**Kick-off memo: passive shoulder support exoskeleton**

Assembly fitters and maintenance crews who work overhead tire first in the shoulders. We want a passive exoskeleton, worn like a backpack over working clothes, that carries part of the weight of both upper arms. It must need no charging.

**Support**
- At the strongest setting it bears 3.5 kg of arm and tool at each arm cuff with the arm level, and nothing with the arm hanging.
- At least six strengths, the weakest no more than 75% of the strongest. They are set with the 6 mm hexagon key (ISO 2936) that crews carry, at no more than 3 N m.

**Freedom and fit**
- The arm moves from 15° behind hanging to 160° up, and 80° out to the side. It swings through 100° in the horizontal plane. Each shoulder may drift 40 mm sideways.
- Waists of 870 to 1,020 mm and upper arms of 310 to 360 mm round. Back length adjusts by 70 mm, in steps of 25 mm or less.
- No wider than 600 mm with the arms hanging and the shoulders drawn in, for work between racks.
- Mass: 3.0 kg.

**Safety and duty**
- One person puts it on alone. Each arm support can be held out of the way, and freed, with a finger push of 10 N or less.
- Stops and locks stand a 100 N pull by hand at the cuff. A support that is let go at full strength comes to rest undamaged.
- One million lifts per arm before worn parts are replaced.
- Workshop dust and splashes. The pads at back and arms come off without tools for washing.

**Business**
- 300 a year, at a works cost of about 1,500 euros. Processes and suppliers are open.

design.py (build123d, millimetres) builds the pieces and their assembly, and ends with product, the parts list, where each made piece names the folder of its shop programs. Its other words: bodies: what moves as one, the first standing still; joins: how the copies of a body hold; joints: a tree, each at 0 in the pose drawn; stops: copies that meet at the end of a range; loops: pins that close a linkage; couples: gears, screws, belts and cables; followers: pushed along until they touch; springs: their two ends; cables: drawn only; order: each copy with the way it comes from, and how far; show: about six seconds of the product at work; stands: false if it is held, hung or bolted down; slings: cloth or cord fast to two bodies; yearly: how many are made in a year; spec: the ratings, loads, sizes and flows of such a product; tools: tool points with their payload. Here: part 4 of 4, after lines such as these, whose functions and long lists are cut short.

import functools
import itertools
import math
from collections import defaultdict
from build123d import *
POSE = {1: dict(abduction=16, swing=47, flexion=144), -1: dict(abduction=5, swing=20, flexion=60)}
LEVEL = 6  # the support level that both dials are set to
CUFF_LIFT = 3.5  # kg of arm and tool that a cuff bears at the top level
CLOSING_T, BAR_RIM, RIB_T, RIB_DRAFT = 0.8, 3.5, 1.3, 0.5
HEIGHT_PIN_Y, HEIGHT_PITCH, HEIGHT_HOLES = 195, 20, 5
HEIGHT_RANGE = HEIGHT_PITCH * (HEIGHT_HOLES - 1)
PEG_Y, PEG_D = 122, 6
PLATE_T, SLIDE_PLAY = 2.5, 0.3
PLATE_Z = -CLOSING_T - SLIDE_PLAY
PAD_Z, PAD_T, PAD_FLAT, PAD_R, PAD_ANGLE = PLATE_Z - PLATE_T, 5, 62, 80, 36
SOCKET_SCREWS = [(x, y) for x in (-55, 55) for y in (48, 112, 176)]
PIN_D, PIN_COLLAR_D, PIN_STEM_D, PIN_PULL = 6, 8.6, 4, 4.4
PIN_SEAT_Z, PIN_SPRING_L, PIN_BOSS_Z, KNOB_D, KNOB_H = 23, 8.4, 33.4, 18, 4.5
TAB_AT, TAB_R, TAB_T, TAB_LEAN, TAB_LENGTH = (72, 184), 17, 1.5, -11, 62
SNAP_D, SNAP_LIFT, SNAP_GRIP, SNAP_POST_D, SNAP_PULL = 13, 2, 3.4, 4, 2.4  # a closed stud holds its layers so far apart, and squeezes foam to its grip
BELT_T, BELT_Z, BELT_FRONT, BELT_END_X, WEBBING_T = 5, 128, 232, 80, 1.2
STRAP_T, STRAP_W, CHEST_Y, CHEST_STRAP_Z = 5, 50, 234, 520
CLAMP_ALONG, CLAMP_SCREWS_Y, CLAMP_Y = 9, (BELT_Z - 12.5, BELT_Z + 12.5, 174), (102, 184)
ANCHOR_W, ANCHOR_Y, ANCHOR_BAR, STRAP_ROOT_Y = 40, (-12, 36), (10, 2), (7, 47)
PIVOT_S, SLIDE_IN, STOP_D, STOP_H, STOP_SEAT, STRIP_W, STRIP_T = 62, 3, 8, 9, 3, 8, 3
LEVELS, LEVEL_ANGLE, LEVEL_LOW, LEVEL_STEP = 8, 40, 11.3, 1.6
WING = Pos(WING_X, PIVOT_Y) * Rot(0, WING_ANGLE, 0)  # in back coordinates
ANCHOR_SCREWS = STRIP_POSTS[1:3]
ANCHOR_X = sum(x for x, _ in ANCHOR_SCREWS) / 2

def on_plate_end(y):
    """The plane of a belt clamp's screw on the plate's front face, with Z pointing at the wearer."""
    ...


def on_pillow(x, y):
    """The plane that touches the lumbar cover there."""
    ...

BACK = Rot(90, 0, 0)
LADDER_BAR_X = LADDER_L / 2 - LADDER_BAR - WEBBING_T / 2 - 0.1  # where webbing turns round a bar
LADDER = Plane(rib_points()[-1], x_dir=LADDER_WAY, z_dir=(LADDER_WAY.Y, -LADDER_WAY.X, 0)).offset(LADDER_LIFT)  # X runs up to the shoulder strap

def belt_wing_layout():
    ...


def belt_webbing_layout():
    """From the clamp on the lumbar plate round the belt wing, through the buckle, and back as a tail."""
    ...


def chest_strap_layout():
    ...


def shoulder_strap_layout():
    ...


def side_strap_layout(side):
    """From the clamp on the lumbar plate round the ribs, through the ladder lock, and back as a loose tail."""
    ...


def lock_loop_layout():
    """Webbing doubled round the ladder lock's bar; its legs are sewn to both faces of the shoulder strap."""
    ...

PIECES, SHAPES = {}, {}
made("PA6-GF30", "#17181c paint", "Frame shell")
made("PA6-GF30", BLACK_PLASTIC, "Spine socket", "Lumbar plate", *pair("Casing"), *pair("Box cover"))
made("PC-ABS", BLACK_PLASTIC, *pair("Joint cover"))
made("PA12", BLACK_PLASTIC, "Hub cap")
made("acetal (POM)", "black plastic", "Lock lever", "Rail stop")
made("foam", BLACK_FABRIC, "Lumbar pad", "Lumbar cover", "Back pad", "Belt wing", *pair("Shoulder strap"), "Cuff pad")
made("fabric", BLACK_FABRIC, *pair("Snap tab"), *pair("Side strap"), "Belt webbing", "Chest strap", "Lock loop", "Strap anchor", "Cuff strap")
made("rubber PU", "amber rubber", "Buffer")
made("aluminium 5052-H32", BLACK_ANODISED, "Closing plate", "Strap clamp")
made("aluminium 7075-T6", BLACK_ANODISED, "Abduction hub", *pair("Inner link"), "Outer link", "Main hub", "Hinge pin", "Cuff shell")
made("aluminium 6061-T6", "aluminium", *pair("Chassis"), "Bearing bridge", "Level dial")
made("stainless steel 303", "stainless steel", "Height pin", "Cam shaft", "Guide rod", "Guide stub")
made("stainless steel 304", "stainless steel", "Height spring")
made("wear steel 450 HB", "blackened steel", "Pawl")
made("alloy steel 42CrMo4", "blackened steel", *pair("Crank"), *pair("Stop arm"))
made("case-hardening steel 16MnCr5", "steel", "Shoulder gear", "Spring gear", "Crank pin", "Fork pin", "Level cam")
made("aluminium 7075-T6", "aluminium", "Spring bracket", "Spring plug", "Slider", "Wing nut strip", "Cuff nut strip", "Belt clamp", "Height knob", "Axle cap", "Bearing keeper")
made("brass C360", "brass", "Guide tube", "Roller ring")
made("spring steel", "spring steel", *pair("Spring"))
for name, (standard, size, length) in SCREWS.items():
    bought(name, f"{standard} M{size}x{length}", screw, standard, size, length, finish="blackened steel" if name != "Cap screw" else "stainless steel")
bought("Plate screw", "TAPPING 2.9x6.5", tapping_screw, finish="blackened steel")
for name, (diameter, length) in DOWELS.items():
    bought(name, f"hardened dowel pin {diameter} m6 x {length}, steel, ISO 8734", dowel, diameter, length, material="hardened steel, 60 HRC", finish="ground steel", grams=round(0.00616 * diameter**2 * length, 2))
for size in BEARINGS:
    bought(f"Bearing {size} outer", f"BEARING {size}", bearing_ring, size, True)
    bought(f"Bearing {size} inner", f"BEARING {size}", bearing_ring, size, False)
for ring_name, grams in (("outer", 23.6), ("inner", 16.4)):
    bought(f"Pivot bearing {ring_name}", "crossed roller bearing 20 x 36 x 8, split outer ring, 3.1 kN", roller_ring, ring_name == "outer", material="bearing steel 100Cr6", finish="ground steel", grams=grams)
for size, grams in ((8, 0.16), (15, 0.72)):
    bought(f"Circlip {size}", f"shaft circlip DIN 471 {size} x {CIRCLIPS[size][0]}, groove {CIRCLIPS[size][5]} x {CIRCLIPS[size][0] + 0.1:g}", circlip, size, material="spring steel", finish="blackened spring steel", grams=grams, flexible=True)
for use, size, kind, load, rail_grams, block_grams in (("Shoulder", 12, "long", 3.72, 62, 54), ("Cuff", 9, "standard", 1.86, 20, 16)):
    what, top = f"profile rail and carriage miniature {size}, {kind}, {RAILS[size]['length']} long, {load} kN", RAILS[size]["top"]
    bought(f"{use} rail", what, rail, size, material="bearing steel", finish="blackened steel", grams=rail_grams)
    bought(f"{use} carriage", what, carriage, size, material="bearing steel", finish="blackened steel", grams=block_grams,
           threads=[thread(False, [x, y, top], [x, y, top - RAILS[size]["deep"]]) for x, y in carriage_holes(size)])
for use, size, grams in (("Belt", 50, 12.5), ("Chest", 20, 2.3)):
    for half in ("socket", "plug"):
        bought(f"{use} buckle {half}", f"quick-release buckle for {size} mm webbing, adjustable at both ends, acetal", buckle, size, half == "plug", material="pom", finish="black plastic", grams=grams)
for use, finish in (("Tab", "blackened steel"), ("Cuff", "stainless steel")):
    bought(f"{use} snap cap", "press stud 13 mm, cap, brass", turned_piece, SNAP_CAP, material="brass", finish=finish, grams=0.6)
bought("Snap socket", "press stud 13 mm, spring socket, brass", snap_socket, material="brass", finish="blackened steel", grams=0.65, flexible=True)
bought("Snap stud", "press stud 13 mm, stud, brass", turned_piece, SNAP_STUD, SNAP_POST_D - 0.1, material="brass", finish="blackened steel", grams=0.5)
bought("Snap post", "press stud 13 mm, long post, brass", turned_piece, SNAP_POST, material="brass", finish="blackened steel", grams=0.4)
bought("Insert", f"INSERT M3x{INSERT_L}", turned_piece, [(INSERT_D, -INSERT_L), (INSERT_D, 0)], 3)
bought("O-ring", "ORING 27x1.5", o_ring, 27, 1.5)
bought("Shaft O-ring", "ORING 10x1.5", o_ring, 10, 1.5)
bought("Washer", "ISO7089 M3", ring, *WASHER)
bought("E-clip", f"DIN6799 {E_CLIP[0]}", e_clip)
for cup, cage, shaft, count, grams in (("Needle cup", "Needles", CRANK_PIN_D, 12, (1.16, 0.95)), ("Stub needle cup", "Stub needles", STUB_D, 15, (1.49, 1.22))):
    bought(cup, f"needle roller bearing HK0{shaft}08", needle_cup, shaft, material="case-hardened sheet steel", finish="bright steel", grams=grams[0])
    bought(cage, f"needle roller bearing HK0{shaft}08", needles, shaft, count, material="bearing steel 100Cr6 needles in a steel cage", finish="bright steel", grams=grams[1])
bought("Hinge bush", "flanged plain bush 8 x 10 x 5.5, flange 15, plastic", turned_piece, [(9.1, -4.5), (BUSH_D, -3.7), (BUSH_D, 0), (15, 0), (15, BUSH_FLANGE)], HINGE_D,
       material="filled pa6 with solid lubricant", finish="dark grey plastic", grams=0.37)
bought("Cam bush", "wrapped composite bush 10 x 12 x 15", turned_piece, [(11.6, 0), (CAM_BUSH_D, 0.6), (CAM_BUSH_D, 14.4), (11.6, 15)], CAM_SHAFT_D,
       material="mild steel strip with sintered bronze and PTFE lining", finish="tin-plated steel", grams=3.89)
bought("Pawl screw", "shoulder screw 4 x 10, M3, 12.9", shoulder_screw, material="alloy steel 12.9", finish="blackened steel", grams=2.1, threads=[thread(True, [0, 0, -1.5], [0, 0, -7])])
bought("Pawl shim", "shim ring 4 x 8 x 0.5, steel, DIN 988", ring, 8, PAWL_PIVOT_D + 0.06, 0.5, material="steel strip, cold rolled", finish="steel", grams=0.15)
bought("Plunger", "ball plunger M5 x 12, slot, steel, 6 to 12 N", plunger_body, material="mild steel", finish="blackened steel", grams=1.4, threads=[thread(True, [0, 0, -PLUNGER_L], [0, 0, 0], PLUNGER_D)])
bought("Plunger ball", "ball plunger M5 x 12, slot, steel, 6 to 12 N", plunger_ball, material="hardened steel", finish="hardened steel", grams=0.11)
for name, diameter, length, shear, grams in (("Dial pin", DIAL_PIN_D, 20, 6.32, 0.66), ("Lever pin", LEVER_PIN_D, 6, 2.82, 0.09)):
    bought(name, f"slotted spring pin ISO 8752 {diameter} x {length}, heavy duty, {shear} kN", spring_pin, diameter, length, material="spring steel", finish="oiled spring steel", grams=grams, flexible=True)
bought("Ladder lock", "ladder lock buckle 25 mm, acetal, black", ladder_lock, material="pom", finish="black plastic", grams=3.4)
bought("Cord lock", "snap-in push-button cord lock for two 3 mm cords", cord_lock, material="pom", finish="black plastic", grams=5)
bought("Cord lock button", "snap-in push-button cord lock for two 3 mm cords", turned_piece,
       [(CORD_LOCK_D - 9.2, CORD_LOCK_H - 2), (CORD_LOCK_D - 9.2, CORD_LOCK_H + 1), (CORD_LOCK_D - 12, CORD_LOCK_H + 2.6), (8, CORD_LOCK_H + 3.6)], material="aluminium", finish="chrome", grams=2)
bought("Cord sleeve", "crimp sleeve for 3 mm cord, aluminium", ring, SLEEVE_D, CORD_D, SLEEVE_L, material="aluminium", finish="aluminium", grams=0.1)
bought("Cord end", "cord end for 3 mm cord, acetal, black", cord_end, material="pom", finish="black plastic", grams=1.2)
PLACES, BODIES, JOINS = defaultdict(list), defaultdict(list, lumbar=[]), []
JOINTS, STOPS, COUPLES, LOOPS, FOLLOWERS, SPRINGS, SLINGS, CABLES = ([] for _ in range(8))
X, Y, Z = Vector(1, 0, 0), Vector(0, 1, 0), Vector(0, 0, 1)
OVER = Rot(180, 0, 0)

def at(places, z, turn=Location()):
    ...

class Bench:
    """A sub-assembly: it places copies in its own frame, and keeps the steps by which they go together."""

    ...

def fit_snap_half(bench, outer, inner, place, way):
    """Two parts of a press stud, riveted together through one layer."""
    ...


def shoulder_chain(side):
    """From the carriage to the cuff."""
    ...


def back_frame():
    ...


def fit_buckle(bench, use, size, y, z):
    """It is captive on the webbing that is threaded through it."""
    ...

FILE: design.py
def fit_harness(base):
    """Shoulder straps and belt are sewn and threaded on the bench, and then screwed on."""
    yoke, waist, worn = (Bench(name, Location(), body) for name, body in (("shoulder harness", "frame"), ("hip belt", "lumbar"), ("worn", "lumbar")))
    worn.steps = base.steps
    on_wing = BACK * WING * Pos(ANCHOR_X, 0, -CLOSING_T - WEBBING_T / 2)
    fit_buckle(yoke, "Chest", 20, CHEST_Y, CHEST_STRAP_Z)
    fit_buckle(waist, "Belt", 50, BELT_FRONT, BELT_Z)
    for side in (1, -1):
        shoulder, hip = yoke.half(side), waist.half(side)
        padding = shoulder.fit("Shoulder strap", shoulder_strap_layout()[2].location, 200 * X)
        shoulder.fit("Strap anchor", on_wing, (on_wing * Pos(0, 0, 20)).position - on_wing.position, sew=padding)
        lock = shoulder.fit("Ladder lock", LADDER.location, 30 * LADDER.z_dir)
        shoulder.fit("Lock loop", LADDER.location * Pos(LADDER_BAR_X, 0) * lock_loop_layout()[2].location, "threaded", sew=[padding, lock])
        shoulder.fit("Chest strap", chest_strap_layout()[2].location, "threaded", sew=padding)
        hip.fit("Belt webbing", belt_webbing_layout()[2].location, "threaded", sew=hip.fit("Belt wing", belt_wing_layout()[2].location, 150 * Z))
    worn.take(yoke, 300 * Y)
    worn.take(waist, -200 * Z)
    for side in (1, -1):
        back, wing, out = worn.half(side, BACK), worn.half(side, BACK * WING, "frame"), on_plate_end(0).z_dir
        wing.fit("Strap clamp", Pos(ANCHOR_X, 0, -CLOSING_T - WEBBING_T - ANCHOR_BAR[1] / 2), -15 * Z)
        wing.fit("Anchor screw", at(ANCHOR_SCREWS, -CLOSING_T - WEBBING_T - ANCHOR_BAR[1], OVER), -15 * Z)
        SLINGS.append([worn.half(side).fit("Side strap", side_strap_layout(side)[2].location, "threaded"), "lumbar", "frame"])
        back.fit("Belt clamp", on_plate_end(0).offset(-PLATE_T - WEBBING_T - STRIP_T / 2).location, -20 * out)
        back.fit("Socket screw", [on_plate_end(y).location for y in CLAMP_SCREWS_Y], 15 * out)


def fit_lumbar_pads(base, plate):
    """The pad lies on hook tape on the plate, and the cover on hook tape on the pad; two tabs, tacked to the pad, hold it down."""
    cover, on_stud = base.aside("lumbar cover"), on_pillow(*TAB_AT) * Rot(0, 0, 90) * Pos(0, 0, SNAP_LIFT)
    pad, pillow = base.fit("Lumbar pad", Location(), -20 * Z, -250 * Y), cover.fit("Lumbar cover")
    studs = [fit_snap_half(cover.half(side, on_stud), "Snap post", "Snap stud", Location(), -1) for side in (1, -1)]
    base.take(cover, 110 * Z)
    for side, stud in zip((1, -1), studs):
        place = base.half(side, on_stud)
        tab = place.aside("snap tab")
        flap = tab.fit("Snap tab", Pos(0, 0, TAB_T / 2))
        JOINS.extend([[flap, pad, "sew"], [fit_snap_half(tab, "Tab snap cap", "Snap socket", Location(), 1), stud, "snap"]])
        place.take(tab, 60 * Z)
    JOINS.extend([[pad, plate, "glue"], [pillow, pad, "glue"]])  # the glue is hook tape


def exoskeleton():
    base = Bench("exoskeleton", BACK, "lumbar")
    plate = base.fit("Lumbar plate")
    frame, shell, closing_plate = back_frame()
    base.take(frame, 60 * Z)

    socket = base.aside("socket")
    holder = socket.fit("Spine socket")
    socket.fit("Insert", at(SOCKET_SCREWS, PLATE_Z, OVER), -15 * Z, press=holder)  # knurled, and melted in
    spring = socket.fit("Height spring", Pos(0, HEIGHT_PIN_Y, PIN_SEAT_Z), -40 * Z, body="height pin")
    pin = socket.fit("Height pin", Pos(0, HEIGHT_PIN_Y), -45 * Z, body="height pin")
    knob = socket.fit("Height knob", Pos(0, HEIGHT_PIN_Y, PIN_BOSS_Z), 10 * Z, body="height pin", press=pin)
    base.take(socket, 50 * Z)
    base.fit("Socket screw", at(SOCKET_SCREWS, PAD_Z, OVER), -15 * Z)
    base.joint("height pin", "slide", "lumbar", "height pin", (0, HEIGHT_PIN_Y, PIN_SEAT_Z), Z, (0, PIN_PULL), [(knob, holder), (pin, holder)])
    base.joint("back height", "slide", "lumbar", "frame", (0, PEG_Y, 0), Y, (0, HEIGHT_RANGE), [(closing_plate, plate)] * 2, holds_by=[pin, shell], after={"height pin": PIN_PULL})
    SPRINGS.append({"copy": spring, "from": ["height pin", base.point(0, HEIGHT_PIN_Y, PIN_SEAT_Z)], "to": ["lumbar", base.point(0, HEIGHT_PIN_Y, PIN_SEAT_Z + PIN_SPRING_L)]})

    base.fit("Back pad", Location(), -60 * Z, body="frame", glue=closing_plate)  # on hook tape
    fit_harness(base)
    fit_lumbar_pads(base, plate)
    for side in (1, -1):
        base.steps += shoulder_chain(side)
    return base.steps


def copies(name):
    return [place * SHAPES[name]() for place in PLACES[name]]


ORDER = exoskeleton()

if __name__ == "__main__":
    assembly = Compound(children=[
        *copies("Frame shell"),  # Frame shell
        *copies("Spine socket"),  # Spine socket
        *copies("Lumbar plate"),  # Lumbar plate
        *copies("Casing right"),  # Casing right
        *copies("Casing left"),  # Casing left
        *copies("Box cover right"),  # Box cover right
        *copies("Box cover left"),  # Box cover left
        *copies("Joint cover right"),  # Joint cover right
        *copies("Joint cover left"),  # Joint cover left
        *copies("Hub cap"),  # Hub cap
        *copies("Lock lever"),  # Lock lever
        *copies("Rail stop"),  # Rail stop
        *copies("Lumbar pad"),  # Lumbar pad
        *copies("Lumbar cover"),  # Lumbar cover
        *copies("Back pad"),  # Back pad
        *copies("Belt wing"),  # Belt wing
        *copies("Shoulder strap right"),  # Shoulder strap right
        *copies("Shoulder strap left"),  # Shoulder strap left
        *copies("Cuff pad"),  # Cuff pad
        *copies("Snap tab right"),  # Snap tab right
        *copies("Snap tab left"),  # Snap tab left
        *copies("Side strap right"),  # Side strap right
        *copies("Side strap left"),  # Side strap left
        *copies("Belt webbing"),  # Belt webbing
        *copies("Chest strap"),  # Chest strap
        *copies("Lock loop"),  # Lock loop
        *copies("Strap anchor"),  # Strap anchor
        *copies("Cuff strap"),  # Cuff strap
        *copies("Buffer"),  # Buffer
        *copies("Closing plate"),  # Closing plate
        *copies("Strap clamp"),  # Strap clamp
        *copies("Abduction hub"),  # Abduction hub
        *copies("Inner link right"),  # Inner link right
        *copies("Inner link left"),  # Inner link left
        *copies("Outer link"),  # Outer link
        *copies("Main hub"),  # Main hub
        *copies("Hinge pin"),  # Hinge pin
        *copies("Cuff shell"),  # Cuff shell
        *copies("Chassis right"),  # Chassis right
        *copies("Chassis left"),  # Chassis left
        *copies("Bearing bridge"),  # Bearing bridge
        *copies("Level dial"),  # Level dial
        *copies("Height pin"),  # Height pin
        *copies("Cam shaft"),  # Cam shaft
        *copies("Guide rod"),  # Guide rod
        *copies("Guide stub"),  # Guide stub
        *copies("Height spring"),  # Height spring
        *copies("Pawl"),  # Pawl
        *copies("Crank right"),  # Crank right
        *copies("Crank left"),  # Crank left
        *copies("Stop arm right"),  # Stop arm right
        *copies("Stop arm left"),  # Stop arm left
        *copies("Shoulder gear"),  # Shoulder gear
        *copies("Spring gear"),  # Spring gear
        *copies("Crank pin"),  # Crank pin
        *copies("Fork pin"),  # Fork pin
        *copies("Level cam"),  # Level cam
        *copies("Spring bracket"),  # Spring bracket
        *copies("Spring plug"),  # Spring plug
        *copies("Slider"),  # Slider
        *copies("Wing nut strip"),  # Wing nut strip
        *copies("Cuff nut strip"),  # Cuff nut strip
        *copies("Belt clamp"),  # Belt clamp
        *copies("Height knob"),  # Height knob
        *copies("Axle cap"),  # Axle cap
        *copies("Bearing keeper"),  # Bearing keeper
        *copies("Guide tube"),  # Guide tube
        *copies("Roller ring"),  # Roller ring
        *copies("Spring right"),  # Spring right
        *copies("Spring left"),  # Spring left
        *copies("Rail screw"),  # Rail screw
        *copies("Cuff rail screw"),  # Cuff rail screw
        *copies("Box screw"),  # Box screw
        *copies("Plug screw"),  # Plug screw
        *copies("Carriage screw"),  # Carriage screw
        *copies("Button screw"),  # Button screw
        *copies("Anchor screw"),  # Anchor screw
        *copies("Socket screw"),  # Socket screw
        *copies("Bridge screw"),  # Bridge screw
        *copies("Ring screw"),  # Ring screw
        *copies("Crank screw"),  # Crank screw
        *copies("Cap screw"),  # Cap screw
        *copies("Axle screw"),  # Axle screw
        *copies("Plate screw"),  # Plate screw
        *copies("Bridge dowel"),  # Bridge dowel
        *copies("Crank dowel"),  # Crank dowel
        *copies("Ring dowel"),  # Ring dowel
        *copies("Limit pin"),  # Limit pin
        *copies("Cross pin"),  # Cross pin
        *copies("Guide pin"),  # Guide pin
        *copies("Bearing 688 outer"),  # Bearing 688 outer
        *copies("Bearing 688 inner"),  # Bearing 688 inner
        *copies("Bearing 6802 outer"),  # Bearing 6802 outer
        *copies("Bearing 6802 inner"),  # Bearing 6802 inner
        *copies("Bearing 6903 outer"),  # Bearing 6903 outer
        *copies("Bearing 6903 inner"),  # Bearing 6903 inner
        *copies("Pivot bearing outer"),  # Pivot bearing outer
        *copies("Pivot bearing inner"),  # Pivot bearing inner
        *copies("Circlip 8"),  # Circlip 8
        *copies("Circlip 15"),  # Circlip 15
        *copies("Shoulder rail"),  # Shoulder rail
        *copies("Shoulder carriage"),  # Shoulder carriage
        *copies("Cuff rail"),  # Cuff rail
        *copies("Cuff carriage"),  # Cuff carriage
        *copies("Belt buckle socket"),  # Belt buckle socket
        *copies("Belt buckle plug"),  # Belt buckle plug
        *copies("Chest buckle socket"),  # Chest buckle socket
        *copies("Chest buckle plug"),  # Chest buckle plug
        *copies("Tab snap cap"),  # Tab snap cap
        *copies("Cuff snap cap"),  # Cuff snap cap
        *copies("Snap socket"),  # Snap socket
        *copies("Snap stud"),  # Snap stud
        *copies("Snap post"),  # Snap post
        *copies("Insert"),  # Insert
        *copies("O-ring"),  # O-ring
        *copies("Shaft O-ring"),  # Shaft O-ring
        *copies("Washer"),  # Washer
        *copies("E-clip"),  # E-clip
        *copies("Needle cup"),  # Needle cup
        *copies("Needles"),  # Needles
        *copies("Stub needle cup"),  # Stub needle cup
        *copies("Stub needles"),  # Stub needles
        *copies("Hinge bush"),  # Hinge bush
        *copies("Cam bush"),  # Cam bush
        *copies("Pawl screw"),  # Pawl screw
        *copies("Pawl shim"),  # Pawl shim
        *copies("Plunger"),  # Plunger
        *copies("Plunger ball"),  # Plunger ball
        *copies("Dial pin"),  # Dial pin
        *copies("Lever pin"),  # Lever pin
        *copies("Ladder lock"),  # Ladder lock
        *copies("Cord lock"),  # Cord lock
        *copies("Cord lock button"),  # Cord lock button
        *copies("Cord sleeve"),  # Cord sleeve
        *copies("Cord end"),  # Cord end
    ])


def both_arms(**aims):
    """The moves that bring the joints of both sides to those places."""
    return {f"{joint.replace('_', ' ')} {hand}": aim - POSE[side].get(joint, 0) for joint, aim in aims.items() for side, hand in ((1, "right"), (-1, "left"))}


product = {
    "name": "Passive shoulder support exoskeleton",
    "yearly": 300,
    "pieces": PIECES,
    "bodies": dict(BODIES),
    "joins": JOINS,
    "joints": JOINTS,
    "stops": STOPS,
    "couples": COUPLES,
    "loops": LOOPS,
    "followers": FOLLOWERS,
    "springs": SPRINGS,
    "slings": SLINGS,
    # There is no supply, motor or sensor. Each of the two elastic cords is one length; it is listed as two, before and after the lock
    "cables": CABLES,
    "order": ORDER,
    "show": [
        {"move": both_arms(shoulder_slide=25, abduction=14, swing=28, flexion=0), "seconds": 1.4},
        {"move": both_arms(level=(LEVELS - LEVEL) * LEVEL_ANGLE), "seconds": 0.7},
        {"move": both_arms(shoulder_slide=10, abduction=14, swing=20, flexion=135, cuff_slide=-14), "seconds": 1.4},
        {"move": both_arms(shoulder_slide=40, abduction=50, swing=65, flexion=85, cuff_slide=6), "seconds": 1.3},
        {"move": {f"{joint} {hand}": 0 for joint in ("shoulder slide", "abduction", "swing", "flexion", "cuff slide") for hand in ("right", "left")}, "seconds": 1.2},
    ],
    "tools": [{"on": f"Cuff shell-{k}", "at": [round(v, 1) for v in place.position], "payload_kg": CUFF_LIFT} for k, place in enumerate(PLACES["Cuff shell"], 1)],
    "stands": False,  # it is worn
    "spec": {"grams": 3000, "loads": [{"on": f"Cuff shell-{k}", "newtons": 10 * CUFF_LIFT, "way": [0, 0, -1]} for k in (1, 2)]},
}
